Hi Jonas, I'd like us to build a round floor robot that vacuums and mops, plus a bagless dock that charges it and sucks it empty. It's for people in European flats with pets, who hate emptying a tiny bin every evening and won't keep buying bags. Count on 30 ml of dust and hair a day, and let them deal with it once a month at most. We plan 100,000 a year. Robot and dock together should cost us no more than 95 euros at the factory door.

The robot has to get under furniture with 105 mm of room and between chair legs 360 mm apart (soft brush hairs don't count). It must cross 12 mm door sills and map the rooms in the dark too. I want 2.5 hours on hard floor in quiet mode, and at least 150 ml of water on board for mopping. It will bump into things, so the nose must take a 30 N knock. The dock stands in a hallway: no more than 240 wide, 190 deep and 300 mm high, on a 230 V socket with a two-pin plug, so double insulated, and 830 W at most. Children will lift things off it, so keep fingers away from anything that spins. Robot and dock should weigh less than 6 kg together, because people carry the box home.

We're an injection moulder with an assembly line, and we buy in motors, cells and electronics. Our tool room builds moulds that open straight, with side slides where needed. It can't do unscrewing or collapsing cores.

## Design

**What the rooms ask**

I put the robot at 2.75 kg and the dock at 2.45 kg, both estimates. Three loads matter: a wheel carrying half the robot (13.5 N) up a 12 mm sill, 30 N on the nose, and the dock's suction on its own bin.

**Seeing in the dark under 105 mm**

A camera would be flatter, but it needs light. A spinning laser range finder doesn't, so it earns a turret. Its lenses sit at 83.5 mm, above the body's rim at 77.5, and the turret ends at 94. The head turns on one 20 x 32 x 7 bearing, with a slip ring up its middle. The motor stands beside it and drives by a round belt, 5.6 to 1, since a motor under the head would add height. The head needs about 2.5 mN m at 330 rpm, an estimate.

The body is 320 mm across, 324 over the bumper's rubbing strip.

**Wheels that reach down**

The belly clears the floor by 11 mm, so a 12 mm sill lifts it. Fixed wheels would then hang in the air. Each wheel therefore sits on a swing arm, 55.8 mm long, that drops 25 mm. A tension spring pulling about 14 N on a 29 mm lever presses the tyre down with 14 x 29 / 55.8 = 7.3 N.

The arm is also the gearbox: three spur stages of 13 and 49 teeth, 53.5 to 1, giving 0.3 m/s. Bought planetary gearmotors would still need an arm, and the cost aim speaks against them. Half the robot on a 12 mm step needs 13.5 N x 25.5 mm = 0.34 N m. The drive is rated at 0.22 N m and limited to 0.5, so the torque suffices on short overload, if the tyre grips. Friction alone would need a coefficient of 25.5 / 21 = 1.2, so the tread's blocks must hook the edge. At that limit the last gear's teeth carry 0.5 N m / 14.7 mm = 34 N. The axle runs in a sintered bush and in the arm's cover.

The front caster has a radius of 11 mm, so it can't roll up 12 mm by itself. A ramp under the nose and two skids beside the caster lift it first.

**Brushes that follow the floor**

A roller fixed to the chassis would lose the floor on every ridge. Ours hangs in its own housing on pivots 52 mm ahead and floats through 6.3 mm. A thin silicone bellows joins its moving throat to the chassis wall in front of the bin. The motor drives it 7.7 to 1 at about 1,230 rpm; the rated 0.06 N m gives 3 N at the blade tips. The side brush uses the wheels' gears, all but the last: 0.05 N m at 82 mm is 0.6 N at the hair ends. Both motors are cut off when they jam.

**Getting the dirt out at the back**

A port in the belly would need a dock plate reaching under the robot, for which a depth of 190 mm leaves little, and the mop covers the belly under the bin anyway. So the port is in the bin's rear face, behind a rubber flap, and the robot backs up to it. The dock's mouth is 6.5 mm wider than the flap on each side. Two infrared beams overlap in a narrow lane to steer by. Sprung contact pins take up 2 mm either way.

The bin slides out at the rear by hand too. It is clear polycarbonate, so the dirt and water show.

**Water that should stay put**

A plain drip hole would wet the floor while the robot is parked. Instead a small pump pushes air into the tank, and water leaves through a valve that opens at 1 kPa. A full tank, 51 mm deep, presses with only 0.5 kPa. But 1.5 K of warming adds as much in the sealed tank, so it can still drip; a vent that opens while the pump rests must be added. The tank holds about 45 x 93 x 51 mm, or 0.2 litres. The wheel springs carry 15 N of the robot's 27, so part of the rest presses the mop down.

**Heavy fan below, bin on top**

The 6 kg limit leaves little for ballast, so the 0.95 kg fan motor goes into the base rather than above the bin. The bin lifts off, and its floor drops open over a waste bin. A cyclone and a washable filter replace the bag.

The fan takes 800 W and the 24 V supply gives up to 30 W. The supply's losses come on top, so both at once would pass 830 W. The dock's board therefore cuts the charging current while the fan runs. The fan sits between rubber mounts in a closed shell of flame-retardant polypropylene, whose spout keeps its air off the mains parts. Five bars leave gaps of 4 mm over the suction port. The test finger for toddlers is 5.6 mm thick, and three bars, with gaps of up to 7.5, would let it through to the fan while that runs down. This costs some airflow: 6.2 of the port's 9.1 cm² stay open, where three bars would leave 7.2. The fan's relay gets its supply only while a magnet in the bin's door is present.

If the inlet blocks at 20 kPa, the door is pulled up with 206 cm² x 20 kPa = 410 N. After 0.3 mm it meets ribs on the two pipes above, which spare the foam seals.

**A nose that gives, then stops**

The bumper slides back 3.5 mm against two light springs and trips two switches. In a hard knock a ribbed post on the chassis backs it. At worst the 30 N acts 9.5 mm above the post's root: 285 N mm on a rib 1.3 thick and 11 deep is about 11 MPa, where ABS yields at about 40.

**100,000 sets from straight moulds**

Most pieces are injection moulded. ABS does for shells; flame-retardant ABS surrounds the battery and the mains. Gear cases are glass-filled nylon, for stiffness between shafts, and gears are acetal. Walls are mostly 1.6 to 2.2 mm, with about half a degree of draft. Screws form their own threads in plain holes, so no core has to unscrew. Snap hooks are formed through windows beside their barbs, or by slides on the top panel. Axles, the caster's pin and the contacts are cold headed, gaskets die cut from sheet, and flaps pressed in rubber.

**Cells and wires**

Four 18650 cells give 14.4 V x 3.2 Ah = 46 Wh. I budget 16.5 W in quiet mode: blower 5, roller 4, wheels 3, lidar 1.7, side brush 0.8, boards 2. Nine tenths of the pack then last 2.5 hours; three cells would give 1.9. Leads to the lidar, front sensor and battery have loops, so they can be plugged in before the covers close.

**Building and opening it**

Wheel arms, roller unit, lidar, bumper and bin are built at the bench. The chassis takes caster, sensors and bellows, then arms, roller unit, side brush drive, blower, duct and main board. The upper shell arrives with lidar and buttons fitted, and then the bumper slides on from the front. Top panel, battery, mop and bin follow. Owners unclip the mop and the roller's guard by hand. The battery is behind two screws.

**Check against the brief**

- Height 94 of 105 and width 324 of 360: met.
- Dock 217 x 172 x 268 of 240 x 190 x 300 mm, over seal and cord grip: met.
- Sills of 12 mm: the bumper's skin clears them, at 16 mm at the nose and 13.3 at the flanks, and a curb ahead of its lower strips lifts those over. Grip and the climb itself are to be tested. The tyre force falls to roughly half at full drop, which is the weak spot; slipping would call for deeper blocks and stronger springs.
- 2.5 hours: to be tested. At full power expect about one hour.
- Mapping in the dark: to be tested.
- Once a month: met by volume, if the dust spreads evenly. About 295 cm² x 43 mm, 1.27 litres, lies below the cyclone's mouth, or 42 days. The space above it isn't counted. Heaping under the mouth is to be tested.
- Water, 0.2 of 0.15 litres: met.
- 30 N on the nose: met by calculation at the rubbing strip's middle, 11 of 40 MPa; beside it and on the sensor window to be tested.
- 830 W: to be tested. With the charging current cut, fan and dock board take 800 + 2, the 2 an estimate, which leaves 28 for the supply's losses. Charging while it empties would miss: the ratings, 800 + 30, leave no margin, and the 30 is the supply's output, without its losses.
- Under 6 kg: estimated at 5.2, to be weighed.
- Fingers at the dock's fan: met by size, with gaps of 4 mm against a finger of 5.6.
- Fingers at the robot: missed. That finger reaches the lidar's head through the turret's 8.5 mm slot and, with the bin out, the roller through the throat. The slot needs a clear ring, the bin a switch. Lifted, the robot stops its brushes.
- Fingers and double insulation: motor and supply are bought as class II; the whole dock is to be tested. So is the bin under blocked suction.
- Mould limits and 100,000 a year: no thread is moulded; undercuts, cavities and line time are still to be gone through with the tool room.
- 95 euros: not costed; the parts must be priced before tooling. Brushed motors, home-made gear arms and gears shared by three drives serve it.

design.py (build123d, millimetres) builds the pieces and their assembly, and ends with product, the parts list, where each made piece names the folder of its shop programs. Its other words: bodies: what moves as one, the first standing still; joins: how the copies of a body hold; joints: a tree, each at 0 in the pose drawn; stops: copies that meet at the end of a range; couples: gears, screws, belts and cables; followers: pushed along until they touch; springs: their two ends; cables: drawn only; order: each copy with the way it comes from, and how far; show: about six seconds of the product at work; bends: pressed aside as the other moves; limbs: a latch, tab or flap that bends as part of its piece; yearly: how many are made in a year; spec: the ratings, loads, sizes and flows of such a product; drives: what moves each axis. Part 1 of 5:

FILE: design.py
"""Self-emptying robot vacuum and mop with its bagless dock.

The robot's centre is the origin, its nose points to -y and its own left is +x. Heights are from the floor.
The dock's pieces are built round the dock's own centre.
"""
import math
from functools import cache

from build123d import *


# ---- Mouldings and screws
WALL, THIN, DRAFT, BAY_DRAFT, PLAY = 2, 1.6, 0.6, 0.55, 0.2
BOSS, PILOT, CLEAR, HEAD_ROOM = 6, 2.3, 3.2, 7  # for thread-forming screws 2.9
SMALL_BOSS, SMALL_PILOT, SMALL_CLEAR, SMALL_HEAD_ROOM = 4.6, 1.75, 2.5, 4.8  # for thread-forming screws 2.2
GRIP = 8  # depth of a pilot hole
TIGHT = 0.04  # a pressed moulding's interference on each side
SIDES = (1, -1)  # the robot's left and right

# ---- Body
BODY_R, PANEL_R, CHASSIS_R, DECK_R = 160, 148, 158.5, 153.5
BELLY, TRAY = 11, 13  # underside and top of the chassis floor
DECK, DECK_TOP, TOP, RIM = 72.5, 74.5, 76.5, 77.5
RIM_R, LIP_R, LIP_Z, LIP_UNDER = 156, 152.5, 75.6, 74.8  # the rim slopes in from RIM_R to its lip
LEAN = 0.6  # the flank's draft from foot to rim
SPLIT_TOP, SPLIT_FOOT, SPLIT_GAP = 2, 29, 6  # y of the bumper's slanted ends
VENT_Y, VENT_Z, VENT_SLOT, VENT_PITCH, VENT_COUNT = 47, 29, (11, 2.6), (13.5, 6.2), (4, 6)
POSTS = [(82, -121), (-82, -121), (147, 28), (-147, 28), (62, 137), (-108, 100)]  # shell screws
POST_TOP = 60
FLOOR_RIBS = [((-14, -90), (112, -90)), ((0, -77), (0, -97)), ((40, -77), (40, -112)), ((90, -80), (90, -108)), ((20, -112), (98, -112)), ((-96, 88), (-124, 88)), ((26, 140), (52, 140)), ((-10, -25), (60, -25))]
DRAIN, DRAIN_D = (0, -30), 6  # drilled where the sprue stood
HOOKS = [(122, 75, 0), (122, -75, 0), (-122, 75, 180), (-122, -75, 180), (0, -141, 270)]  # the top panel's snaps and their facing
HOOK_W, HOOK_T, BARB, HOOK_SEAT = 8, 1.2, 0.6, 68.5
CREASE, CREASE_DEPTH, CREASE_FLANKS = [(78, 100), (95, 30), (104, -45)], 0.5, (2, 12)  # the top panel's two sculpted lines
NOSE, NOSE_ARC, RAMP_R, SILL = 16, 144, 153, 15  # the chassis turns up under the bumper, to ride over a sill
CURB_ENDS = [(-BODY_R, TRAY), (-141, 8), (-80, 8), (-52, 11.5), (-52, NOSE), (-BODY_R, NOSE)]  # it fades out at the nose and at the flanks
SKID_X, SKID = 21.5, [(-151.5, BELLY), (-137, 5), (-124, 3.5), (-112, 3.5), (-96, BELLY)]

# ---- Bumper
BUMPER_FOOT, SKIRT_Y, BUMP = 13.3, (-45, -20), 3.5  # its lower edge at the flanks, y where that comes down from the nose, and its travel
RUB_R, RUB_TOP, RUB_SLOPE, RUB_END, RUB_END_R = 162, 22.5, 3, 8, 10
LUG_R, LUG_ANGLES, STRIP_R = 146, (20, 55), (145, 150.6)
LUG, LUG_TOP, SPIGOT = 8, 21, 8
LUG_PLAY = (0.3, 0.3, 1.1, 1.1)  # to each side: the front pair guides, the outer pair lets the bumper rock
BUMP_SPRING_D, BUMP_SPRING_WIRE, BUMP_SPRING_L = 6, 0.4, 15
BUMP_SWITCH = (63, -122.4)
EYE_W, EYE_H, EYE_R, EYE_Z = 77, 39, 6, 48.5  # the front recess
PANE_W, PANE_H, PANE_R, PANE_T = 69, 28, 155, 1.5
LENS_W, LENS_RISE = 30, 4
SENSOR_SCREW_X, SENSOR_BACK, SENSOR_EAR = 20, 144, 2.5
WALL_EYE_Y, WALL_EYE_W, WALL_EYE_H = -87, 9, 23

# ---- Top
LIDAR_Y, TURRET_R, TURRET_TOP, TURRET_BAND, TURRET_SILL = -59, 34.5, 94, 87.5, 79
TURRET_RING_R, TEAL_R, TURRET_FOOT, PILLAR_W = 37, 41, 64.5, 5
DISC_R, DISC_T = 30.5, 0.61
BUTTONS, BUTTON_D, PINHOLE = [(-97, LIDAR_Y), (-76, LIDAR_Y)], 15, (-123, LIDAR_Y)
BUTTON_BOARD, BUTTON_BOARD_Z = (-106, -67, -76, -42), 64.4
BUTTON_PLAY = 0.4  # over its flange, so that it never holds its switch down
BUTTON_SCREWS = [(-86.5, -71.5), (-86.5, -46.5)]
ISLAND_W, ISLAND_Y, ISLAND_TOP = 64, 140, 76.3  # the dark field round the bin catch
CATCH_Y, CATCH_W, CATCH_D, CATCH_TRAVEL = 147, 22, 8, 7
BOLT_Z, CATCH_SPRING_D, CATCH_SPRING_WIRE, CATCH_SPRING_L, TOOTH_X, CATCH_SCREW_X = 69.8, 3.5, 0.3, 20, (3, 9), -2

# ---- Lidar
LIDAR_PLATE, LIDAR_BEARING_Z, TURNTABLE_Z, HOOD_TOP, HOOD_R = 54, 57.5, 67.5, 90, 31
LIDAR_SCREW_R, HOOD_SCREW_R, FINDER_SCREWS, LENS_Z, LENS_PITCH = 42, 22, [(-8, 12), (-8, -12)], 83.5, 24
BELT_Z, BELT_D, BELT_BIG_R, BELT_SMALL_R, BELT_SPAN = 61.5, 1.5, 28, 5, 50
BEARING_BORE, BEARING_OD, BEARING_W, SLIP_RING_D, TABS = 20, 32, 7, 12.5, 15  # bearing 6804

# ---- Wheels and the gears that they share with the side brush
MODULE, SMALL_TEETH, BIG_TEETH, SHIFT = 0.6, 13, 49, 0.25
STAGE = MODULE * (SMALL_TEETH + BIG_TEETH) / 2
ARM = 3 * STAGE
GEAR_W, CLUSTER_L, LAYERS = 3, 7.6, (2.5, 6.3, 10.3)  # the three big gears, from the motor's face
CASE_RIM, COVER_T, CASE_R, GEAR_ROOM_R, PIVOT_END_R, SLEEVE_R = 14.3, 1.8, 17.5, 15.7, 12.8, 14
GEAR_PIN, PIN_L, GEAR_PIN_FEET, AXLE_D, AXLE_START, MOTOR_SCREW = 2, 14, (0.8, 1.3), 5, -12, 8.5
HUB_SEAT_D = 4.6  # the axle's end, whose knurl passes through the bush
ARM_SCREWS = [(-8.5, 0), (ARM + 13.6, 13.6), (ARM + 13.6, -13.6)]
WHEEL_R, WHEEL_W, WHEEL_X, HUB_R, TREAD, BLOCKS = 33, 16, 110, 29, 1.8, 20
CASE_X, RISE, DROP, LEVER_L, LEVER_W, TRUNNION = 119, 1, 26.6, 29, 8, 8  # the arms can rise by RISE degrees more, so the tail rests on the mop
WELL = (98, 139.3, -72.5, 39)
ROOF, HOOD_ROOF, SPRING_X, SPRING_POST_Y, SPRING_D, SPRING_WIRE = 54.5, 70.5, 134.2, 20, 6.5, 0.8
LEVER_EYE, SPRING_NECK = 2, 4.7  # where the spring's hooks bear
WELL_SCREWS = [(144, -5), (128, 43.5), (93.5, -74.3)]
DROP_SWITCH, FINGER, FINGER_D, FINGER_X = (121.5, -36.8), (-2, 26), 3, 124.5  # a finger on the arm trips the switch when the wheel has dropped 22 of its 25
CASTER_Y, CASTER_R, CASTER_W, TRAIL, CASTER_WELL_R, CASTER_ROOF, CASTER_BOSS_TOP, STEM_D = -118, 11, 14, 5, 19.5, 29, 35.5, 4

# ---- Side brush
BRUSH, BRUSH_R, BRUSH_ANGLE = (-96, -96), 82, 163
BRUSH_HUB_R, BRUSH_HUB_Z, BRUSH_ARM_R, BRUSH_ARM_TOP, TUFT_ROOT, BRUSH_POST, BRUSH_SQUARE = 5.5, (3.6, 8.6), 25, 7, 13, 7, 4.8
BRUSH_EARS, BRUSH_EAR_Z = [(37.8, 21.5), (-9.2, -19)], 8

# ---- Roller unit
ROLLER_Y, ROLLER_R, ROLLER_HALF, TUBE_W, TUBE_R, ROOT_R, TWIST = 14, 19, 72, 14, 3, 10, 40
TROUGH_R, TROUGH_FOOT, TROUGH_X = 20.5, 6, (-88, 81)
FLOAT_Y, FLOAT_Z, SINK, FLOAT, FLOAT_ARM_X, FLOAT_SCREW = -38, 22, 1, 6, (71.5, 74.5), (80, -33)
THROAT_X, THROAT_Z, THROAT_Y, SEAL_W = (-39, 17), (22, 38), 37.5, 4
INTAKE_FOOT, BELLOWS_T, FOLD_SIDE, FOLD_Z, FOLD_R = 18, 0.5, 9.5, (12.2, 44.8), 14
BEAD_GROOVE, BEAD_GRIP, BEAD_FLOORS = (1, 2), 0.1, (35.9, 43.2)  # grooves for the bellows' beads: their sides from the opening, the squeeze at each side, y of their floors
ROLLER_MODULE, ROLLER_TEETH, CHAIN_ANGLE, ROLLER_RIM = 0.8, (11, 41, 13, 27), 135, 12.4
ROLLER_CASE_SCREWS, ROLLER_SQUARE = [(-26, -9.5), (12, 20.8)], 7
ROLLER_BEARING_BORE, ROLLER_BEARING_OD, ROLLER_BEARING_W = 12, 21, 5  # bearing 6801, with rubber seals
CLIP_X, CLIP_SEAT = 55, 13
SCRAPER, SCRAPER_HALF = [(0, 0), (0, -1), (-2.6, -3.4), (-1.8, -3.4), (1.6, -1), (4, -1), (4, 0)], 75

# ---- Bin, tank, mop and blower
BIN_X, BIN_FRONT, BIN_REAR, BIN_FOOT, BIN_TOP, PARTITION_X = (-94, 24), 46, 153, 13.1, 66, -46
FILTER, FILTER_SEAT, FILTER_T, OUTLET_Z = (-37, 15, 56, 143), 47, 10, 59.5
PORT_X, PORT_Z, PORT_W, PORT_H = -10, 27, 30, 14  # the emptying port
LID_HOOK, LID_HOOK_SEAT = (0, BIN_REAR + 0.9, 270), 58
FILL, VALVE, NOZZLE, AIR_TUBE_D = (-70, 105), (-70, 84), (-70, 60), 3
MOP_HOOKS, MOP_R, MOP_FRONT, MOP_RAMP, CLOTH_T = [(104, 78, 0), (-104, 78, 180), (36, 134, 90)], 150, 58, 13, 3
INLET_STUDS, EMPTYING_STUDS, STUD_D = [(x, 44.3) for x in (-31, -11, 9)], [(x, 37.5) for x in (-20, 0)], 2.4  # x and z of the flaps' studs
LID_STEP, LID_PLUG = 1.5, 2.2
BLOWER, BLOWER_TOP, BLOWER_LUGS, BLOWER_LUG_Z, SPACER_L = (72, 87), 49, [(46, 0), (-34, 34)], 28, 4.7
DUCT_Z, DUCT_SCREWS = 51, [(36, 52), (50, 131)]
BAY_TOP, BAY_FRONT = 70, 42

# ---- Electrics in the robot
PACK_Y, PACK, PACK_SOCKET = -56, (132, 37, 19), (-48, 12, 21.5)
BAY_ROOF, DOOR_SCREW_X = 32.8, 75
BOARD, BOARD_Z, BOARD_T = (-18, 78, -130, -32), 41, 1.6
BOARD_SCREWS = [(-13, -42), (64, -42), (72, -100), (28, -124.5)]
SOCKETS = {  # JST PH on the main board, XH for the battery: x, y, the way its plug comes from (None: above), pins
    "battery": (-18, -56, 180, 5), "lidar": (-18, -74.5, 180, 8), "side brush": (-13, -101, None, 2), "buttons": (-13, -112, None, 4),
    "right wheel": (1, -32, 90, 6), "pump": (14.5, -32, 90, 2), "speaker": (24, -32, 90, 2), "roller": (33.5, -32, 90, 2), "blower": (48, -38, None, 4),
    "left wheel": (73, -50, None, 6), "charge": (73, -63.5, None, 2), "receiver": (73, -74, None, 4), "left cliffs": (73, -86.5, None, 4),
    "right cliffs": (-4, -124, None, 4), "front sensors": (12, -124, None, 4), "bumper": (44, -124, None, 3),
}
ALONG_Y = ("side brush", "buttons", "left wheel", "charge", "receiver", "left cliffs")  # upright sockets that are turned
BUTTON_SOCKET, DOCK_SOCKETS = (-75, -42, 90, 4), {"supply": (-46, 68, 270, 2), "relay": (-36, 68, 270, 2), "contacts": (14, 68, 270, 2)}
SHIELD, SHIELD_TOP = (-6, 66, -117, -47), 50
CLIFFS, CLIFF = [(32, -135, 0), (-32, -135, 0), (145.5, -28, 90), (-145.5, -28, 90)], (16, 7, 12)
SPEAKER, SPEAKER_D, PUMP, PUMP_SIZE = (-120, 66), 28, (-35, -26), (38, 13, 16)
CONTACT_X, CONTACT_Z, CONTACT_WALL, CONTACT_HEAD, REAR_GAP_X = 42, (28, 44), 152.5, 1.3, 54
LANE_X, LANE_W, RECEIVER_Z, RECEIVER, RECEIVER_HOOD = 35, 7, 62, (6, 7, 4), (15.4, 9.4, 10)  # the robot backs in along the lane where the dock's two beams overlap

# ---- Dock
DOCK_Y, DOCK_W, DOCK_D, DOCK_H, DOCK_LEFT_R, DOCK_RIGHT_R = 237, 216, 162, 268, 35, 20
FOOT_T, PLINTH, BAND, SEAM, COLLAR = 1.5, 3.5, 116, 137, 260.5
RECESS_Y, RECESS_X, FRONT_SEAM_Y = -63, (-80, 84), -57
BEACON_W, BEACON_Z, SIDE_PANEL_X, LED_Z, LED_D = 80, (67, 115), 77, 126, 3
BEAM_Z, FLOOD_Z, BAFFLE_X = 75, 92, 24
BADGE_D, BADGE_Z, BADGE_T = 37, 228.5, 0.5
GRILLE_AT, GRILLE_PITCH, GRILLE_COUNT, GRILLE_HOLE = (12, 68), (7.2, 7.8), (11, 7), 2.8
RIM_W, FINGER_WELL = 4, 12
TOWERS, TOWER_TOP = [(-88, -36), (-86, 56), (91, -40), (91, 64)], 70
RISER, RETURN, RETURN_D, CYCLONE, CYCLONE_R, HEPA_D = (-32, 12, -47, -23), (45, 21), 38, (-35, 26), 46, 84
FAN_D, FAN_Z, FAN_SHELL_R, FAN_SHELL_Z, FAN_SCREW_R, LINER_Z = 100, (20, 127), 55, (12, 135), 42, (62, 86)
SPOUT, SPOUT_X, BRUSH_HOLDER_R = (-26, 50, 42, 94), 101.2, 38  # y and z of its bore, and x of its mouth behind the grille
SUPPLY, SUPPLY_HOLES, RELAY, RELAY_PITCH, FUSE, FUSE_PITCH, CORD, STANDOFF = (-50, 25), (44.5, 69.9), (-58, -35), 36, (-17, 46), 32, (-10, 24), 11.5
UPSTAND_W, UPSTAND_TOP = 22, 35
DOCK_BOARD, DOCK_BOARD_Y, DOCK_BOARD_SCREWS = (-52, 52, 68, 131), -53, [(-46, 92), (46, 92)]
MAGNET, MAGNET_D, MAGNET_T = (30, -47), 10, 4  # tells the dock that its bin is on
FRONT_FEET, PIN_TRAVEL, PIN_CAP_Y, PIN_CAP_SCREWS = (-56, 70), 2, -45, [(32, 36), (52, 36)]
DOOR_Z, FLANGE_Z, SEPARATOR_Z, DOOR_AXIS_Y, DOOR_STUB_X = 142, 147, 236, -66.5, 56
DOOR_RIM_H, DOOR_RIM_PLAY, DOOR_GASKET_T = 10, 1.3, 4.5
DOOR_LIFT, PIPE_RIB_T, PIPE_RIB_REACH = 0.3, 3.2, 7.5  # suction lifts the door this far, to the toes of the pipes' ribs
DOOR_OPEN, HEEL_T, TAIL_L, TAIL_W, FIN_T, FIN_PITCH, FIN_COUNT = 100, 3, 3.5, 16, 1.4, 19, 5  # the open door's stop
LATCH_Y, LATCH_Z, LATCH_POSTS, LATCH_POST, LATCH_TRAVEL, LATCH_SPRING_X, LATCH_STEM = 73.3, 141, (-34, 14), 5, 4, -9, (0, 8)
SADDLE_Z, CAP_T, HEPA_Z, HEPA_T, MOUTH_END = 140.8, 1.2, 240.5, 12, 81.5
SKIRT_H, CAGE_R, CAGE_FOOT = 7, 29.4, 200

# ---- Bought units
WHEEL_MOTOR, BRUSH_MOTOR = (24.4, 30.8, 6.2, 1.7, 2, 6.5), (32, 19.5, 6.2, 1.7, 2, 6.5)  # can, its length, boss, its height, shaft, its length
ROLLER_MOTOR, LIDAR_MOTOR, ROLLER_MOTOR_SCREW = (27.7, 37.8, 10, 2, 2.3, 12), (24.4, 12.3, 6, 1.2, 2, 8), 8
FLAT = 0.25  # depth of the flat on each motor's shaft
VOLUTE_Z, VOLUTE_R, IMPELLER_D, EXHAUST_X = (19, 41), (36, 39, 42, 45), 62, 40
SWITCH, SWITCH_HOLES, TACT_H, TACT_TRAVEL, WASHER_T = (12.8, 6.5, 5.8), (6.5, 1.5), 4.3, 0.25, 0.8
SWITCH_HINGE, SWITCH_LEVER, LEVER_FREE, LEVER_FLAT = (-5.4, 6.8), 11.8, 18.5, 1
SLIP_RING_Z, PICKUP_R, PLUG_AT = (51, 65), 26.65, (-105, 150)

# ---- Worked out
SIDE_VIEW = Plane.YZ  # sketches in y and z; its heights are x
ACROSS = Plane(origin=(0, 0, 0), x_dir=(1, 0, 0), z_dir=(0, -1, 0))  # sketches in x and z; its heights are -y
DOCK = Pos(0, DOCK_Y, 0)
LIDAR = Pos(0, LIDAR_Y, 0)
ROLLER_STAGES = [ROLLER_MODULE * (a + b) / 2 for a, b in (ROLLER_TEETH[2:], ROLLER_TEETH[:2])]
COVER_TOP = CASE_RIM + COVER_T
CLIP_GROOVE = (3.2, CASTER_BOSS_TOP + 0.15, CASTER_BOSS_TOP + 0.8)
LUGS = [(side * LUG_R * math.sin(math.radians(angle)), -LUG_R * math.cos(math.radians(angle))) for angle in LUG_ANGLES for side in SIDES]
BAY_REAR = BAY_FRONT + 2.3  # the back of the bay's wall under the throat
LATCH_POST_END = LATCH_Z - 0.15
PIPE_FOOT = FLANGE_Z - 0.3  # the pipes press their seals a third in, which takes up the door's play
TOE_Z = DOOR_Z + WALL + DOOR_LIFT
INLET_FLAP_Z, EMPTYING_FLAP_Z = THROAT_Z[1] + 2.5, PORT_Z + 8.5
LID_RIB_FOOT = HEPA_Z + 1.4 + HEPA_T
CONTACT_TIP = CONTACT_WALL + CONTACT_HEAD
SPRING_POST_TOP = WHEEL_R + LEVER_L + SPRING_WIRE / 2 + PLAY


# ======== Sketches

def polar(r, angle, about=(0, 0)):
    return about[0] + r * math.cos(math.radians(angle)), about[1] + r * math.sin(math.radians(angle))


def discs(d, *centres):
    with BuildSketch() as s:
        with Locations(*(centres or [(0, 0)])):
            Circle(d / 2)
    return s.sketch


def rect(x0, x1, y0, y1, r=0):
    with BuildSketch() as s:
        with Locations(((x0 + x1) / 2, (y0 + y1) / 2)):
            RectangleRounded(abs(x1 - x0), abs(y1 - y0), r) if r else Rectangle(abs(x1 - x0), abs(y1 - y0))
    return s.sketch


def plate(w, h, at=(0, 0), r=0):
    return rect(at[0] - w / 2, at[0] + w / 2, at[1] - h / 2, at[1] + h / 2, r)


def outline(*corners):
    """A polygon; a corner (x, y, r) is rounded."""
    area = sum(a[0] * b[1] - b[0] * a[1] for a, b in zip(corners, corners[1:] + corners[:1]))
    with BuildSketch() as s:
        Polygon(*[c[:2] for c in corners[::1 if area > 0 else -1]], align=None)
        for x, y, r in (c for c in corners if len(c) > 2):
            fillet(s.vertices().sort_by_distance((x, y, 0))[0], r)
    return s.sketch


def wrap(*circles):
    """The taut outline round circles (x, y, r), listed anticlockwise."""
    ways = [math.degrees(math.atan2(b[1] - a[1], b[0] - a[0]) - math.acos((a[2] - b[2]) / math.dist(a[:2], b[:2]))) for a, b in zip(circles, circles[1:] + circles[:1])]
    with BuildSketch() as s:
        with BuildLine():
            for k, (c, following) in enumerate(zip(circles, circles[1:] + circles[:1])):
                turn = (ways[k] - ways[k - 1]) % 360
                ThreePointArc(*[polar(c[2], ways[k] - turn * part, c) for part in (1, 0.5, 0)])
                Line(polar(c[2], ways[k], c), polar(following[2], ways[k], following))
        make_face()
    return s.sketch


def link(a, b, w):
    return wrap((*a, w / 2), (*b, w / 2))


def grown(limits, by):
    return limits[0] - by, limits[1] + by, limits[2] - by, limits[3] + by


def teeth(module, count, shift):
    """Involute teeth, 20 degrees, thinned by 0.08 module; one tooth points along +x."""
    pressure = math.radians(20)
    base, tip, root = module * count / 2 * math.cos(pressure), module * (count / 2 + 1 + shift), module * (count / 2 - 1.25 + shift)
    involute = lambda a: math.tan(a) - a
    half = lambda r: math.degrees((math.pi / 2 + 2 * shift * math.tan(pressure) - 0.08) / count + involute(pressure) - involute(math.acos(min(base / r, 1))))
    with BuildLine() as tooth:
        for side in SIDES:
            ThreePointArc(*[polar(r, side * half(r)) for r in (root, (max(base, root) + tip) / 2, tip)])
        Line(polar(tip, -half(tip)), polar(tip, half(tip)))
        Line(polar(root, half(root)), polar(root, 360 / count - half(root)))
    return Face(Wire([edge.rotate(Axis.Z, 360 * k / count) for k in range(count) for edge in tooth.edges()]))


# ======== Features

def prisms(sketches, z0, z1, draft=DRAFT, on=Plane.XY):
    """Sketches extruded from the height z0, where they have their size, to z1, narrowing by the draft."""
    faces = [f if f.normal_at().Z > 0 else -f for s in (sketches if isinstance(sketches, list) else [sketches]) for f in s.faces()]
    solids = [Solid.extrude_taper(f, (0, 0, abs(z1 - z0)), draft) if draft else Solid.extrude(f, (0, 0, z1 - z0)) for f in faces]
    return [on.offset(z0).location * (s if s.center().Z * (z1 - z0) > 0 else s.mirror(Plane.XY)) for s in solids]


def spun(profile, arc=360, start=0):
    """A profile of (radius, height) corners, revolved about z."""
    return Rot(0, 0, start) * Solid.revolve(Plane.XZ * outline(*profile).face(), arc, Axis.Z)


def pad(sketches, z0, z1, draft=DRAFT, on=Plane.XY):
    add(prisms(sketches, z0, z1, draft, on))


def pocket(sketches, mouth, floor, draft=DRAFT, on=Plane.XY):
    add(prisms(sketches, mouth, floor, draft, on), mode=Mode.SUBTRACT)


def slab(sketches, z0, z1, on=Plane.XY):
    """A pad too low to need draft."""
    pad(sketches, z0, z1, 0, on)


def pierce(sketches, z0, z1, on=Plane.XY):
    """An opening too shallow to need draft."""
    pocket(sketches, z0, z1, 0, on)


def trim(solids):
    add(solids, mode=Mode.INTERSECT)


def remove(solids):
    add(solids, mode=Mode.SUBTRACT)


def turned(*profile):
    add(spun(profile))


def pilots(centres, mouth, floor, d=PILOT, on=Plane.XY):
    """Holes for thread-forming screws, each with a lead-in."""
    way = math.copysign(0.4, floor - mouth)
    hole = spun([(0, mouth), (d / 2 + 0.3, mouth), (d / 2 + 0.04, mouth + way), (d / 2 + 0.04 - abs(floor - mouth) * 0.01, floor), (0, floor)])
    remove([on.location * Pos(x, y) * hole for x, y in centres])


def crush_ribs(w, d):
    """Ribs round the inside of a pocket, which grip a body of this size."""
    long = [rect(x - 0.5, x + 0.5, side * (d / 2 - TIGHT), side * (d / 2 + 0.6)) for x in (-w / 4, w / 4) for side in SIDES]
    return long + [rect(side * (w / 2 - TIGHT), side * (w / 2 + 0.6), -0.5, 0.5) for side in SIDES]


def ring(outer, inner, z0, z1):
    return spun([(inner / 2, z0), (outer / 2, z0), (outer / 2, z1), (inner / 2, z1)])


def placed(spots):
    """Places from (x, y, angle)."""
    return [Pos(x, y) * Rot(0, 0, angle) for x, y, angle in spots]


def mirrored(spots, side):
    return [(side * x, y) for x, y in spots]


def both(spots):
    return mirrored(spots, 1) + mirrored(spots, -1)


# ======== Body

def flank(inset, z0=TRAY, z1=RIM):
    """The drafted drum of the body, inset from its outside."""
    r = lambda z: BODY_R - inset - LEAN * (z - TRAY) / (RIM - TRAY)
    return spun([(0, z0), (r(z0), z0), (r(z1), z1), (0, z1)])


def rim_profile(foot, under):
    """Flank and raised rim, which bumper and upper shell share."""
    top = BODY_R - LEAN
    return [(BODY_R - WALL, foot), (BODY_R, foot), (top, RIM - 0.8), (top - 0.8, RIM), (RIM_R, RIM), (LIP_R, LIP_Z), (LIP_R, under), (top - WALL, under)]


def ahead_of_split(gap, top=RIM + 30):
    """All that lies ahead of the slanted split between bumper and shell."""
    far = 2 * BODY_R
    return prisms(outline((-far, TRAY), (SPLIT_FOOT + gap, TRAY), (SPLIT_TOP + gap, DECK), (SPLIT_TOP + gap, top), (-far, top)), -far, far, 0, SIDE_VIEW)[0]


def island(grow=0):
    half = ISLAND_W / 2 + grow
    return outline((-half + 5, ISLAND_Y - grow, 6), (half - 5, ISLAND_Y - grow, 6), (half + 2, RIM_R), (-half - 2, RIM_R))


def vent_slots():
    return [plate(*VENT_SLOT, (VENT_Y + i * VENT_PITCH[0], VENT_Z + k * VENT_PITCH[1]), 1.2) for i in range(VENT_COUNT[0]) for k in range(VENT_COUNT[1])]


def lidar_screws(about=(0, 0)):
    return [polar(LIDAR_SCREW_R, 45 + 90 * k, about) for k in range(4)]


def rear_gap():
    return rect(BIN_X[0] - 1, REAR_GAP_X, 110, BODY_R + 5)


def make_upper_shell():
    with BuildPart() as shell:
        turned(*rim_profile(TRAY, DECK_TOP))
        remove(ahead_of_split(SPLIT_GAP))
        slab(discs(2 * DECK_R), DECK, DECK_TOP)
        add(ring(2 * DECK_R, 2 * LIP_R, DECK, LIP_Z - 0.5) - ahead_of_split(SPLIT_GAP))
        slab(island() & discs(2 * DECK_R), DECK_TOP, ISLAND_TOP)
        for side in SIDES:
            pierce(vent_slots(), side * 120, side * BODY_R, SIDE_VIEW)
        # bosses for the chassis, the lidar and the button board
        pad(discs(BOSS + 0.3, *POSTS), DECK, POST_TOP)
        pad(discs(BOSS, *lidar_screws((0, LIDAR_Y))), DECK, TURRET_FOOT + WALL)
        pad(discs(SMALL_BOSS, *BUTTON_SCREWS), DECK, BUTTON_BOARD_Z + BOARD_T)
        pilots(POSTS, POST_TOP, DECK)
        pilots(lidar_screws((0, LIDAR_Y)), TURRET_FOOT + WALL, DECK + 0.8)
        pilots(BUTTON_SCREWS, BUTTON_BOARD_Z + BOARD_T, DECK, SMALL_PILOT)
        # ledges and windows for the top panel's hooks
        pad([at * rect(0, 1.6, -5, 5) for at in placed(HOOKS)], DECK, HOOK_SEAT)
        pierce([at * rect(-3, 0, -4.5, 4.5) for at in placed(HOOKS)], DECK, DECK_TOP)
        # stiffening ribs under the deck
        slab([rect(-96, 96, y, y + 1.2) for y in (-108, -12, 2)], DECK - 2.5, DECK)
        pierce([discs(2 * TURRET_RING_R + 0.4, (0, LIDAR_Y)), discs(BUTTON_D + 0.4, *BUTTONS), discs(1.5, PINHOLE)], DECK, DECK_TOP)
        pierce(rect(-5 - CATCH_TRAVEL, 5, CATCH_Y - 2.5, CATCH_Y + 2.5), DECK, ISLAND_TOP)
        pierce([rect(x - 1.5 - play, x + 1.5 + play, -BODY_R, BUMP + 1 - math.sqrt(LIP_R**2 - (abs(x) + 1.5 + play) ** 2)) for (x, _), play in zip(LUGS, LUG_PLAY)], DECK, DECK_TOP)
        pocket(rear_gap(), TRAY, BAY_TOP + 0.5)
        # seat of the catch's spring
        end = -TOOTH_X[1] - CATCH_SPRING_L
        pad(rect(end - THIN, end + 9, CATCH_Y - 3.3, CATCH_Y + 3.3) - rect(end, 0, CATCH_Y - 2, CATCH_Y + 2), DECK, BOLT_Z - 1)
    return shell.part


def hook(root, seat, ramp=0, barb=BARB):
    """A snap arm that hangs from the height root; its barb faces +x and catches under the height seat. With a ramp, a pull lets it go."""
    way = math.copysign(1, seat - root)
    section = outline((-0.2, root), (-0.12, seat), (barb - 0.1, seat + way * ramp), (barb - 0.1, seat + way * (ramp + 0.5)), (-0.4, seat + way * 2.2), (-HOOK_T - 0.1, seat + way * 2.2), (-HOOK_T - 0.3, root))
    return prisms(section, -HOOK_W / 2, HOOK_W / 2, 0, ACROSS)[0] & prisms(plate(10, HOOK_W), root, seat + way * 3)[0]


def crease(side):
    """A shallow vee along an arc that dips into the panel and runs out at both ends."""
    path = Edge.make_three_point_arc(*[(side * x, y, TOP - CREASE_DEPTH * (k == 1)) for k, (x, y) in enumerate(CREASE)])
    (inner, outer), (x, y) = CREASE_FLANKS, CREASE[0]
    section = outline((side * x, TOP), (side * (x + 2 * outer), TOP + 2 * CREASE_DEPTH), (side * (x - 2 * inner), TOP + 2 * CREASE_DEPTH))
    return Solid.sweep((ACROSS.offset(-y) * section).face(), path)


def make_top_panel():
    with BuildPart() as panel:
        turned((0, DECK_TOP), (PANEL_R, DECK_TOP), (PANEL_R, TOP - 0.6), (PANEL_R - 0.6, TOP), (0, TOP))
        remove([crease(side) for side in SIDES])
        pierce([discs(2 * TEAL_R + 0.8, (0, LIDAR_Y)), discs(BUTTON_D + 0.6, *BUTTONS), discs(1.5, PINHOLE), island(PLAY)], DECK_TOP, TOP)
        add([at * hook(DECK_TOP, HOOK_SEAT - 0.05) for at in placed(HOOKS)])
    return panel.part


def eye(grow=0):
    return plate(EYE_W + 2 * grow, EYE_H + 2 * grow, (0, EYE_Z), EYE_R + grow)


def wall_eye(grow=0):
    return link(*[(WALL_EYE_Y, EYE_Z - 1 + way * (WALL_EYE_H - WALL_EYE_W) / 2) for way in SIDES], WALL_EYE_W + 2 * grow)


def inside_lip():
    """The room that the bumper's lip leaves open from above."""
    return spun([(0, NOSE), (LIP_R - 0.6, NOSE), (LIP_R, LIP_UNDER), (0, LIP_UNDER)])


def make_bumper():
    far = 2 * BODY_R
    with BuildPart() as bumper:
        turned(*rim_profile(NOSE, LIP_UNDER))
        rubbing = spun([(BODY_R - 1, NOSE), (RUB_R, NOSE), (RUB_R - 0.1, RUB_TOP), (BODY_R - 1, RUB_TOP + 1.5 * RUB_SLOPE)])
        add(rubbing & prisms(outline((-far, TRAY), (RUB_END + 0.3, TRAY), (RUB_END, RUB_TOP + 2 * RUB_SLOPE, RUB_END_R), (-far, RUB_TOP + 2 * RUB_SLOPE)), -far, far, 0, SIDE_VIEW)[0])
        add(ring(2 * BODY_R, 2 * (BODY_R - WALL), BUMPER_FOOT, NOSE) & prisms(outline((SKIRT_Y[0], NOSE), (SKIRT_Y[1], BUMPER_FOOT), (far, BUMPER_FOOT), (far, NOSE)), -far, far, 0, SIDE_VIEW)[0])
        trim(ahead_of_split(0))
        # ribs and lugs that ride on the chassis floor
        for x, y in LUGS:
            add((prisms(rect(x - 1.2, x + 1.2, -BODY_R, y), LIP_UNDER, NOSE, 0.55)[0] & flank(1)) - inside_lip())
            add(prisms(rect(x - 1.3, x + 1.3, -BODY_R, y), NOSE, LUG_TOP + WALL)[0] & inside_lip())
        pad([plate(LUG - 1, LUG, at, 1) for at in LUGS], NOSE, LUG_TOP + WALL)
        slab([plate(LUG - 1, LUG, at, 1) for at in LUGS], NOSE, BUMPER_FOOT)
        pilots(LUGS, BUMPER_FOOT, LUG_TOP, SMALL_PILOT)
        # a tongue for each spring and a finger for each switch
        x, y = LUGS[0][0], LUGS[0][1] + LUG / 2
        slab([plate(3, 6, at) for at in both([(x, y + 2)])], TRAY + 1.7, TRAY + 4.3)
        for z in (BUMPER_FOOT, LUG_TOP - 2):
            pad([rect(side * x, side * (BUMP_SWITCH[0] + 5.5), y - WALL, y) - plate(LUG - 3, 9, (side * x, y)) for side in SIDES], NOSE, z)
        pierce(eye(0.1), BODY_R + 5, PANE_R - 5, ACROSS)
        pierce(wall_eye(-TIGHT), -BODY_R, -125, SIDE_VIEW)
    return bumper.part


def make_bumper_strip():
    """Holds two of the bumper's lugs down from under the floor; it is drawn about the nose."""
    (inner, outer), half, z0, z1 = STRIP_R, (LUG_ANGLES[1] - LUG_ANGLES[0]) / 2, BELLY - WALL, BELLY - PLAY
    spigots = [polar(LUG_R, 270 + side * half) for side in SIDES]
    with BuildPart() as strip:
        add(spun([(inner, z0), (outer, z0), (outer, z1), (inner, z1)], 2 * half, 270 - half))
        slab(discs(SPIGOT + 4, *spigots) & discs(2 * outer), z0, z1)
        slab(discs(SPIGOT, *spigots), z1, BUMPER_FOOT)
        pierce(discs(SMALL_HEAD_ROOM, *spigots), z0, BUMPER_FOOT - WALL)
        pierce(discs(SMALL_CLEAR, *spigots), BELLY, BUMPER_FOOT)
    return strip.part


def funnel():
    """The bezel's opening, which narrows toward the pane."""
    return Solid.make_loft([(ACROSS.offset(depth) * shape).wire() for depth, shape in ((BODY_R, eye(-0.8)), (PANE_R - 5, plate(PANE_W - 1, PANE_H - 4, (0, EYE_Z), EYE_R - 3)))], ruled=True)


def make_sensor_bezel():
    with BuildPart() as bezel:
        add(prisms(eye(), PANE_R - 8, BODY_R + 1, 0.55, ACROSS)[0] & flank(0))
        add(prisms(eye(1.8), PANE_R - 8, BODY_R + 1, 0.55, ACROSS)[0] & flank(WALL + 0.03))  # flange
        pierce(discs(2 * PANE_R), TRAY, RIM)
        remove(funnel())
    return bezel.part


def pane_plan(inset):
    """The window from above: it follows the body, and bulges in the middle."""
    half, foot = LENS_W / 2, -math.sqrt(PANE_R**2 - LENS_W**2 / 4)
    bulge_r = (half**2 + (LENS_RISE + 0.7) ** 2) / (2 * (LENS_RISE + 0.7))
    return discs(2 * (PANE_R - inset)), discs(2 * (bulge_r - inset), (0, foot - LENS_RISE - 0.7 + bulge_r))


def make_sensor_window():
    with BuildPart() as window:
        (skin, bulge), (room, hollow) = pane_plan(0), pane_plan(PANE_T)
        slab(skin, TRAY, RIM)
        trim(prisms(plate(EYE_W - 1, PANE_H + 8, (0, EYE_Z), 3), PANE_R - 10, BODY_R, 0.55, ACROSS))
        add(prisms(bulge, TRAY, RIM, 0)[0] & prisms(plate(LENS_W + 4, PANE_H - 1.2, (0, EYE_Z)), PANE_R - 3, BODY_R + 1, 3, ACROSS)[0])
        pierce(room, TRAY, RIM)
        remove(prisms(hollow, TRAY, RIM, 0)[0] & prisms(plate(LENS_W + 4, PANE_H - 4.2, (0, EYE_Z)), PANE_R - 4, BODY_R + 1, 3, ACROSS)[0])
        # bosses for the sensor
        bosses, seat = both([(SENSOR_SCREW_X, EYE_Z)]), SENSOR_BACK + SENSOR_EAR
        pad(discs(SMALL_BOSS + 0.2, *bosses), PANE_R - 2.2, seat, on=ACROSS)
        pilots(bosses, seat, seat + 5.4, SMALL_PILOT, ACROSS)
    return window.part


def make_turret():
    with BuildPart() as turret:
        turned((0, TURRET_TOP - DISC_T), (DISC_R + 0.8, TURRET_TOP - DISC_T), (DISC_R + 0.8, TURRET_TOP), (TURRET_R - 1.1, TURRET_TOP), (TURRET_R - 0.1, TURRET_TOP - 1), (TURRET_R, TURRET_BAND),
               (TURRET_R - 2.2, TURRET_BAND), (TURRET_R - 2.3, TURRET_TOP - 2.6), (0, TURRET_TOP - 2.6))
        turned((TURRET_RING_R - 1.8, TURRET_FOOT), (TURRET_RING_R, TURRET_FOOT), (TURRET_RING_R - 0.15, TURRET_SILL - 1.2), (TURRET_RING_R - 1.2, TURRET_SILL), (TURRET_RING_R - 1.95, TURRET_SILL))
        pillar = spun([(TURRET_R - 1.95, TURRET_FOOT), (TURRET_RING_R - 1.1, TURRET_FOOT), (TURRET_RING_R - 1.3, TURRET_SILL), (TURRET_R, TURRET_BAND), (TURRET_R - 2.2, TURRET_BAND)], 30, -15)
        pillar &= prisms(rect(20, 45, -PILLAR_W / 2, PILLAR_W / 2), TURRET_BAND, TURRET_FOOT)[0]
        add([Rot(0, 0, angle) * pillar for angle in (30, 150, 270)])
        slab([link(polar(TURRET_RING_R, 45 + 90 * k), at, 9) - discs(2 * TURRET_RING_R - 2) for k, at in enumerate(lidar_screws())], TURRET_FOOT, TURRET_FOOT + WALL)
        pierce(discs(CLEAR, *lidar_screws()), TURRET_FOOT, TURRET_FOOT + WALL)
    return turret.part


def make_turret_disc():
    with BuildPart() as disc:
        slab(discs(2 * DISC_R), 0, DISC_T)
    return disc.part


def make_turret_ring():
    with BuildPart() as teal:
        turned((TURRET_RING_R + 0.6, DECK_TOP), (TEAL_R, DECK_TOP), (TEAL_R, TOP), (TEAL_R - 0.4, TOP + 0.2), (TURRET_RING_R + 0.6, TOP + 0.2))
    return teal.part


def make_button():
    r, plunger, flange = BUTTON_D / 2, BUTTON_BOARD_Z + BOARD_T + TACT_H, DECK - BUTTON_PLAY
    with BuildPart() as button:
        turned((0, plunger), (1.3, plunger), (1.4, TOP - 1.4), (r - 1.5, TOP - 1.4), (r - 1.4, flange - 1.2), (r + 1.3, flange - 1.2), (r + 1.3, flange), (r, flange), (r - 0.05, TOP - 0.2), (r - 0.45, TOP + 0.2), (0, TOP + 0.2))
    return button.part


def make_catch_knob():
    face, foot = ISLAND_TOP + 1.3, BOLT_Z + 1.4
    with BuildPart() as knob:
        slab(plate(CATCH_W, CATCH_D, r=3), ISLAND_TOP + 0.1, face)
        slab([plate(1.2, CATCH_D - 2.4, (3 * k, 0)) for k in range(-3, 4)], face, face + 0.3)
        pad(plate(10, 4.7), ISLAND_TOP + 0.1, foot)
        pilots([(CATCH_SCREW_X, 0)], foot, face - 0.6, SMALL_PILOT)
    return knob.part


def make_catch_bolt():
    (x0, x1), rod = TOOTH_X, CATCH_SPRING_L - CATCH_TRAVEL - 0.5
    with BuildPart() as bolt:
        slab(plate(2 * x1, 9), BOLT_Z, DECK - PLAY)
        slab(rect(-x1 - rod, -x1, -0.8, 0.8), BOLT_Z, BOLT_Z + 1.7)  # guides the spring and holds it up while the bin is out
        slab(outline((x0, -0.6), (x1, -0.6), (x1, 0.4), (x1 - 1.1, 2), (x0, 2)), BOLT_Z, BIN_TOP + WALL + PLAY)
        pierce(plate(10.1, 4.8), BOLT_Z + 1.4, DECK)  # keys it to the knob
        pierce(discs(SMALL_HEAD_ROOM, (CATCH_SCREW_X, 0)), BOLT_Z, BOLT_Z + 0.4)
        pierce(discs(SMALL_CLEAR, (CATCH_SCREW_X, 0)), BOLT_Z, DECK)
    return bolt.part


# ======== Chassis

def well(inset=0):
    x0, x1, y0, y1 = grown(WELL, -inset)
    return outline((x0, y0, 3 - inset), (x1, y0, 8 - inset), (x1, y1, 3 - inset), (x0, y1, 3 - inset))


def nearest_in_well(at):
    x0, x1, y0, y1 = grown(WELL, -3)
    return min(max(at[0], x0), x1), min(max(at[1], y0), y1)


def pivot_bores():
    """The two bearings of a swing arm, half in the chassis and half in the wheel housing: each one's section, and x of its ends."""
    return [(discs(2 * SLEEVE_R - 0.1, (-ARM, WHEEL_R)), WELL[0] - 9, WELL[0] + 3), (discs(TRUNNION + 0.3, (-ARM, WHEEL_R)), WELL[1] - 3, WELL[1] + 1)]


def pivot_seats(side):
    for bore, x0, x1 in pivot_bores():
        pierce(bore, side * x0, side * x1, SIDE_VIEW)


def flipped(sketch, side):
    return sketch if side > 0 else sketch.mirror(Plane.YZ)


def brush_ears():
    return [(BRUSH[0] + ARM - x, BRUSH[1] + y) for x, y in BRUSH_EARS]


def blower_lugs():
    return [(BLOWER[0] + x, BLOWER[1] + y) for x, y in BLOWER_LUGS]


def contact_spots():
    return [(CONTACT_X, z) for z in CONTACT_Z]


def contact_holes():
    return [discs(3.94, *contact_spots()), plate(*[size - 2 * TIGHT for size in RECEIVER_HOOD[:2]], (LANE_X, RECEIVER_Z))]


def bay_holes():
    return [throat(), discs(6, NOZZLE)]


def door_plan(grow=0):
    return plate(PACK[0] + 2 + 2 * grow, PACK[1] + 2 + 2 * grow, (0, PACK_Y), 2) + link((-DOOR_SCREW_X, PACK_Y), (DOOR_SCREW_X, PACK_Y), 9 + 2 * grow)


def tall_bosses(centres, top, foot=TRAY):
    """Screw bosses that rise from a floor, cored from beneath it."""
    pad(discs(BOSS + 0.02 * (top - foot), *centres), foot, top)
    pilots(centres, top, max(top - GRIP, foot))
    if top - foot > GRIP + 4:
        pocket(discs(3.6, *centres), foot - WALL, top - GRIP - THIN)


def nose_sector(*profile):
    return spun(profile, NOSE_ARC, 270 - NOSE_ARC / 2)


def switch_pegs(at):
    """Pegs that press into the holes of a microswitch, which lies with its foot at this place and its lever ahead."""
    return discs(2 + 2 * TIGHT, *[(at[0] + way * SWITCH_HOLES[0] / 2, at[1] - SWITCH_HOLES[1]) for way in SIDES])

def make_chassis():
    caster = (0, CASTER_Y)
    with BuildPart() as chassis:
        turned((0, BELLY), (CHASSIS_R - 4, BELLY), (CHASSIS_R, BELLY + 1.1), (CHASSIS_R, TRAY), (0, TRAY))
        # the nose's ramp; a curb that carries it on below the bumper's strips; skids that lift the caster to 3.5 under a sill's top
        remove(nose_sector((RAMP_R, BELLY), (BODY_R, BELLY), (BODY_R, TRAY), (RAMP_R, TRAY)))
        add(nose_sector((RAMP_R, BELLY), (CHASSIS_R, SILL), (CHASSIS_R, NOSE - 0.3), (RAMP_R + 2, NOSE - 0.3), (RAMP_R + 0.5, TRAY), (RAMP_R, TRAY)))
        curb = nose_sector((STRIP_R[1] + 0.7, BELLY - WALL - PLAY), (RAMP_R - 1, BELLY - WALL - PLAY), (RAMP_R + 2.5, TRAY - 0.1), (STRIP_R[1] + 0.7, TRAY - 0.1))
        add(curb & prisms(outline(*CURB_ENDS), -BODY_R, BODY_R, 0, SIDE_VIEW)[0])
        lanes = [(LUGS[0][0] - LUG / 2, BUMP_SWITCH[0] + 6), (LUGS[2][0] - LUG / 2, LUGS[2][0] + LUG / 2)]  # by which the bumper's lugs and fingers go in
        pierce([rect(side * x0, side * x1, -BODY_R, -90) for x0, x1 in lanes for side in SIDES], TRAY, NOSE)
        skid = prisms(outline(*SKID), -BODY_R, BODY_R, 0, SIDE_VIEW)[0]
        add([rib & skid for rib in prisms([rect(side * SKID_X - 1, side * SKID_X + 1, -BODY_R, -90) for side in SIDES], BELLY, 0)])
        # ribs that stiffen the floor, and lips that locate the upper shell
        pad([link(a, b, 1.3) for a, b in FLOOR_RIBS], TRAY, TRAY + 6)
        add([spun([(CHASSIS_R - 2.2, TRAY), (CHASSIS_R - 0.7, TRAY), (CHASSIS_R - 0.9, TRAY + 2.8), (CHASSIS_R - 2.1, TRAY + 2.8)], arc, start) for arc, start in ((50, 17), (33, 130))])
        # wheel wells
        for side in SIDES:
            pad([flipped(link(at, nearest_in_well(at), 1.5), side) for at in WELL_SCREWS[:2]], TRAY, WHEEL_R)
            pad(flipped(well(-0.2), side), TRAY, WHEEL_R)
            pocket(flipped(well(1.8), side), WHEEL_R, TRAY)
            pierce(rect(side * (WELL[0] + 2.2), side * (WELL[1] - 2.2), -ARM - 2, WELL[3] - 2.2, 2), BELLY, TRAY)
            pivot_seats(side)
        # bay of the bin, and the wall that carries the charging contacts
        left, right = BIN_X[1] + 0.4, BIN_X[0] - 0.4
        pad(outline((right - 2.4, BAY_FRONT), (left + 2.4, BAY_FRONT), (left + 2.4, CONTACT_WALL - 2.3), (REAR_GAP_X - 5, CONTACT_WALL - 2.3), (REAR_GAP_X - 5, CONTACT_WALL + 0.1), (left, CONTACT_WALL + 0.1),
                    (left, BAY_FRONT + 2.4), (right, BAY_FRONT + 2.4), (right, 123), (right - 2.4, 123)), TRAY, BAY_TOP, BAY_DRAFT)
        pierce(rect(BIN_X[0] + 6, BIN_X[1] - 6, BIN_FRONT + 5, BODY_R + 10, 4), BELLY, TRAY)
        pocket(rect(THROAT_X[0] - 5.4, THROAT_X[1] + 5.4, BAY_FRONT - 1, BAY_FRONT + 3), BAY_TOP, DUCT_Z)
        pierce(bay_holes(), 1 - BAY_FRONT, -BAY_FRONT - 3, ACROSS)
        pierce(bead_groove(throat), -BEAD_FLOORS[1], -BAY_FRONT - 3, ACROSS)
        pierce(contact_holes(), 3 - CONTACT_WALL, -CONTACT_WALL - 1, ACROSS)
        # opening and saddles of the roller unit
        pierce(rect(TROUGH_X[0] - 2, WELL[0] - 0.4, -17, BAY_FRONT - 0.2, 2), BELLY, TRAY)
        saddle_top = FLOAT_Z + 2.2
        pad([rect(side * (FLOAT_ARM_X[1] + 0.4), side * (FLOAT_SCREW[0] + 1.9), FLOAT_Y - 4.3, FLOAT_Y + 4.3) for side in SIDES] + [discs(BOSS, *both([FLOAT_SCREW]))], TRAY, saddle_top)
        pocket([rect(side * (FLOAT_ARM_X[1] - 1), side * (FLOAT_SCREW[0] + 4), FLOAT_Y - 2.2, FLOAT_Y + 2.2) for side in SIDES], saddle_top, FLOAT_Z - 2.1)
        pocket([rect(side * (FLOAT_ARM_X[1] + 2.2), side * (FLOAT_SCREW[0] + 0.2), FLOAT_Y - 2.4, FLOAT_Y + 2.4) for side in SIDES], BELLY, FLOAT_Z - 4)
        pilots(both([FLOAT_SCREW]), saddle_top, TRAY)
        pad([plate(7, WALL, at) for at in both([(sum(FLOAT_ARM_X) / 2, FLOAT_Y + 16)])], TRAY, FLOAT_Z - 2.5 - 17 * math.tan(math.radians(SINK)))
        # battery bay, open below
        pad(plate(PACK[0] + 6.4, PACK[1] + 6, (0, PACK_Y), 4), TRAY, BAY_ROOF + WALL)
        slab([rect(side * (PACK[0] / 2 + 2), side * (DOOR_SCREW_X + 6.5), PACK_Y - 6.5, PACK_Y + 6.5, 1) for side in SIDES], TRAY, TRAY + WALL)
        pad(discs(BOSS, *both([(DOOR_SCREW_X, PACK_Y)])), TRAY + WALL, TRAY + GRIP)
        pocket(plate(PACK[0] + 2.4, PACK[1] + 2.4, (0, PACK_Y), 2.2), TRAY, BAY_ROOF)
        pierce(door_plan(PLAY), BELLY, TRAY)
        pilots(both([(DOOR_SCREW_X, PACK_Y)]), TRAY, TRAY + GRIP)
        pierce(plate(18, 9, (PACK_SOCKET[0], PACK_Y + PACK_SOCKET[1]), 1), BAY_ROOF, BAY_ROOF + WALL)
        # caster well
        pad(discs(2 * CASTER_WELL_R + 2 * WALL, caster), TRAY, CASTER_ROOF + WALL)
        pad(discs(STEM_D + 4.4, caster), CASTER_ROOF + WALL, CASTER_BOSS_TOP)
        pocket(discs(2 * CASTER_WELL_R, caster), BELLY, CASTER_ROOF)
        pocket(discs(STEM_D + 0.25, caster), CASTER_ROOF, CASTER_BOSS_TOP)
        # hollow posts that the shell screws go up
        pad(discs(HEAD_ROOM + 4.2, *POSTS), TRAY, POST_TOP)
        pocket(discs(HEAD_ROOM + 1, *POSTS), BELLY, POST_TOP - WALL)
        pierce(discs(CLEAR, *POSTS), POST_TOP - WALL, POST_TOP)
        # bosses
        tall_bosses(both(WELL_SCREWS), WHEEL_R)
        tall_bosses(BOARD_SCREWS[2:], BOARD_Z)
        tall_bosses(BOARD_SCREWS[:2], BOARD_Z, BAY_ROOF + 0.8)
        tall_bosses(brush_ears(), TRAY + COVER_TOP - BRUSH_EAR_Z)
        tall_bosses(blower_lugs(), BLOWER_LUG_Z - 1.5)
        tall_bosses(DUCT_SCREWS, DUCT_Z)
        # slots that guide the bumper, its spring seats and the pegs of its switches
        pierce([plate(SPIGOT + 2 * play, SPIGOT + BUMP, (x, y + BUMP / 2), 3) for (x, y), play in zip(LUGS, LUG_PLAY)], BELLY, TRAY)
        end = LUGS[0][1] + LUG / 2 + BUMP_SPRING_L
        pad([rect(x - 4.7, x + 4.7, end - 8, end + THIN) - rect(x - 3.2, x + 3.2, end - 9, end) for x, _ in LUGS[:2]], TRAY, TRAY + BUMP_SPRING_D + 1)
        back = WALL - BODY_R + BUMP + PLAY  # a post backs the bumper's nose in a hard knock
        pad(rect(-5, 5, back, back + THIN) + rect(-0.65, 0.65, back, back + 11), TRAY, RUB_TOP)
        pad([switch_pegs(at) for at in both([BUMP_SWITCH])], TRAY, TRAY + 4.5)
        pierce([at * rect(-2.4, 0, -HOOK_W / 2 - PLAY, HOOK_W / 2 + PLAY) for at in placed(MOP_HOOKS)], BELLY, TRAY)
        # pockets for cliff sensors, pump and speaker
        pad([at * plate(CLIFF[0] + 2.7, CLIFF[1] + 2.7) for at in placed(CLIFFS)] + [plate(PUMP_SIZE[0] + 2.7, PUMP_SIZE[1] + 2.7, PUMP), discs(SPEAKER_D + 3.2, SPEAKER)], TRAY, TRAY + 5)
        pocket([at * plate(CLIFF[0] + 0.25, CLIFF[1] + 0.25) for at in placed(CLIFFS)] + [plate(PUMP_SIZE[0] + 0.25, PUMP_SIZE[1] + 0.25, PUMP), discs(SPEAKER_D + 0.3, SPEAKER)], TRAY + 5, TRAY)
        slab([at * rib for at in placed(CLIFFS) for rib in crush_ribs(*CLIFF[:2])] + [Pos(PUMP) * rib for rib in crush_ribs(*PUMP_SIZE[:2])], TRAY, TRAY + 3)
        holes = [SPEAKER] + [polar(r, 360 * k / n, SPEAKER) for r, n in ((5, 6), (10, 12)) for k in range(n)]
        pierce([at * plate(11.4, 4.9) for at in placed(CLIFFS)] + [discs(2.6, *holes), discs(BRUSH_POST + 4.4, BRUSH), discs(DRAIN_D, DRAIN)], BELLY, TRAY)
    return chassis.part


def make_battery_door():
    with BuildPart() as door:
        slab(door_plan(), BELLY, TRAY)
        pierce(discs(CLEAR, *both([(DOOR_SCREW_X, PACK_Y)])), BELLY, TRAY)
    return door.part


def board_plan():
    x0, x1, y0, y1 = BOARD
    return outline((x0, y0, 2), (x1 - 20, y0), (x1, y0 + 22), (x1, y1, 2), (x0, y1, 2))


def make_main_board():
    with BuildPart() as board:
        slab(board_plan(), 0, BOARD_T)
        pierce(discs(CLEAR, *BOARD_SCREWS), 0, BOARD_T)
    return board.part


def make_board_shield():
    foot, x0, x1, y0, y1 = BOARD_Z + BOARD_T, *SHIELD
    plan = lambda inset: outline((x0 + inset, y0 + inset, 4 - inset), (x1 - 12, y0 + inset), (x1 - inset, y0 + 13), (x1 - inset, y1 - inset, 4 - inset), (x0 + inset, y1 - inset, 4 - inset))
    with BuildPart() as shield:
        pad(plan(0), foot, SHIELD_TOP)
        slab([discs(7.5, BOARD_SCREWS[0]) + rect(BOARD_SCREWS[0][0], x0 + 9, y1 - 0.8, BOARD_SCREWS[0][1]), link(BOARD_SCREWS[3], (BOARD_SCREWS[3][0], y0 + 2), 7.5)], foot, foot + WALL)
        pocket(plan(1.2), foot, SHIELD_TOP - 1.2)
        pierce(discs(CLEAR, BOARD_SCREWS[0], BOARD_SCREWS[3]), foot, foot + WALL)
    return shield.part


def make_button_board():
    with BuildPart() as board:
        slab(rect(*BUTTON_BOARD, 2), 0, BOARD_T)
        pierce(discs(SMALL_CLEAR, *BUTTON_SCREWS), 0, BOARD_T)
    return board.part


def make_receiver_hood():
    """Two tunnels, each half shut in front: a receiver sees from straight astern to 27 degrees across, so only on the beam's line do both see it."""
    (w, h, _), (width, height, length) = RECEIVER, RECEIVER_HOOD
    with BuildPart() as hood:
        slab(plate(width + 2, height + 2, r=1), 0, 1.2)
        pad(plate(width, height), 0, -length)
        pocket([plate(w, h, (side * LANE_W / 2, 0)) for side in SIDES], -length, 0)
        pierce([rect(side * (LANE_W - w + 0.4) / 2, side * LANE_W / 2, 0.2 - h / 2, h / 2 - 0.2) for side in SIDES], 0, 1.2)
    return hood.part


def contact_profile():
    return [(0, -7), (1.7, -7), (2, -6.7), (2, 0), (5.2, 0), (5.2, CONTACT_HEAD - 0.4), (4.8, CONTACT_HEAD), (0, CONTACT_HEAD)]


def make_charging_contact():
    with BuildPart() as contact:
        turned(*contact_profile())
    return contact.part


# ======== Gears

def flatted(d):
    """The section of a motor's shaft, or of the bore that it drives."""
    return discs(d) & rect(-d, d / 2 - FLAT, -d, d)


def pinion(module, count, width, shaft):
    with BuildPart() as gear:
        slab(teeth(module, count, SHIFT), 0, width)
        pierce(flatted(shaft - 0.04), 0, width)
    return gear.part


def make_pinion():
    return pinion(MODULE, SMALL_TEETH, GEAR_W + 1, 2)


def make_cluster_gear():
    with BuildPart() as gear:
        slab(teeth(MODULE, BIG_TEETH, -SHIFT), 0, GEAR_W)
        slab(teeth(MODULE, SMALL_TEETH, SHIFT), GEAR_W, CLUSTER_L)
        remove(ring(24, 11, GEAR_W - 1, GEAR_W))
        pierce(discs(GEAR_PIN + 0.12), 0, CLUSTER_L)
    return gear.part
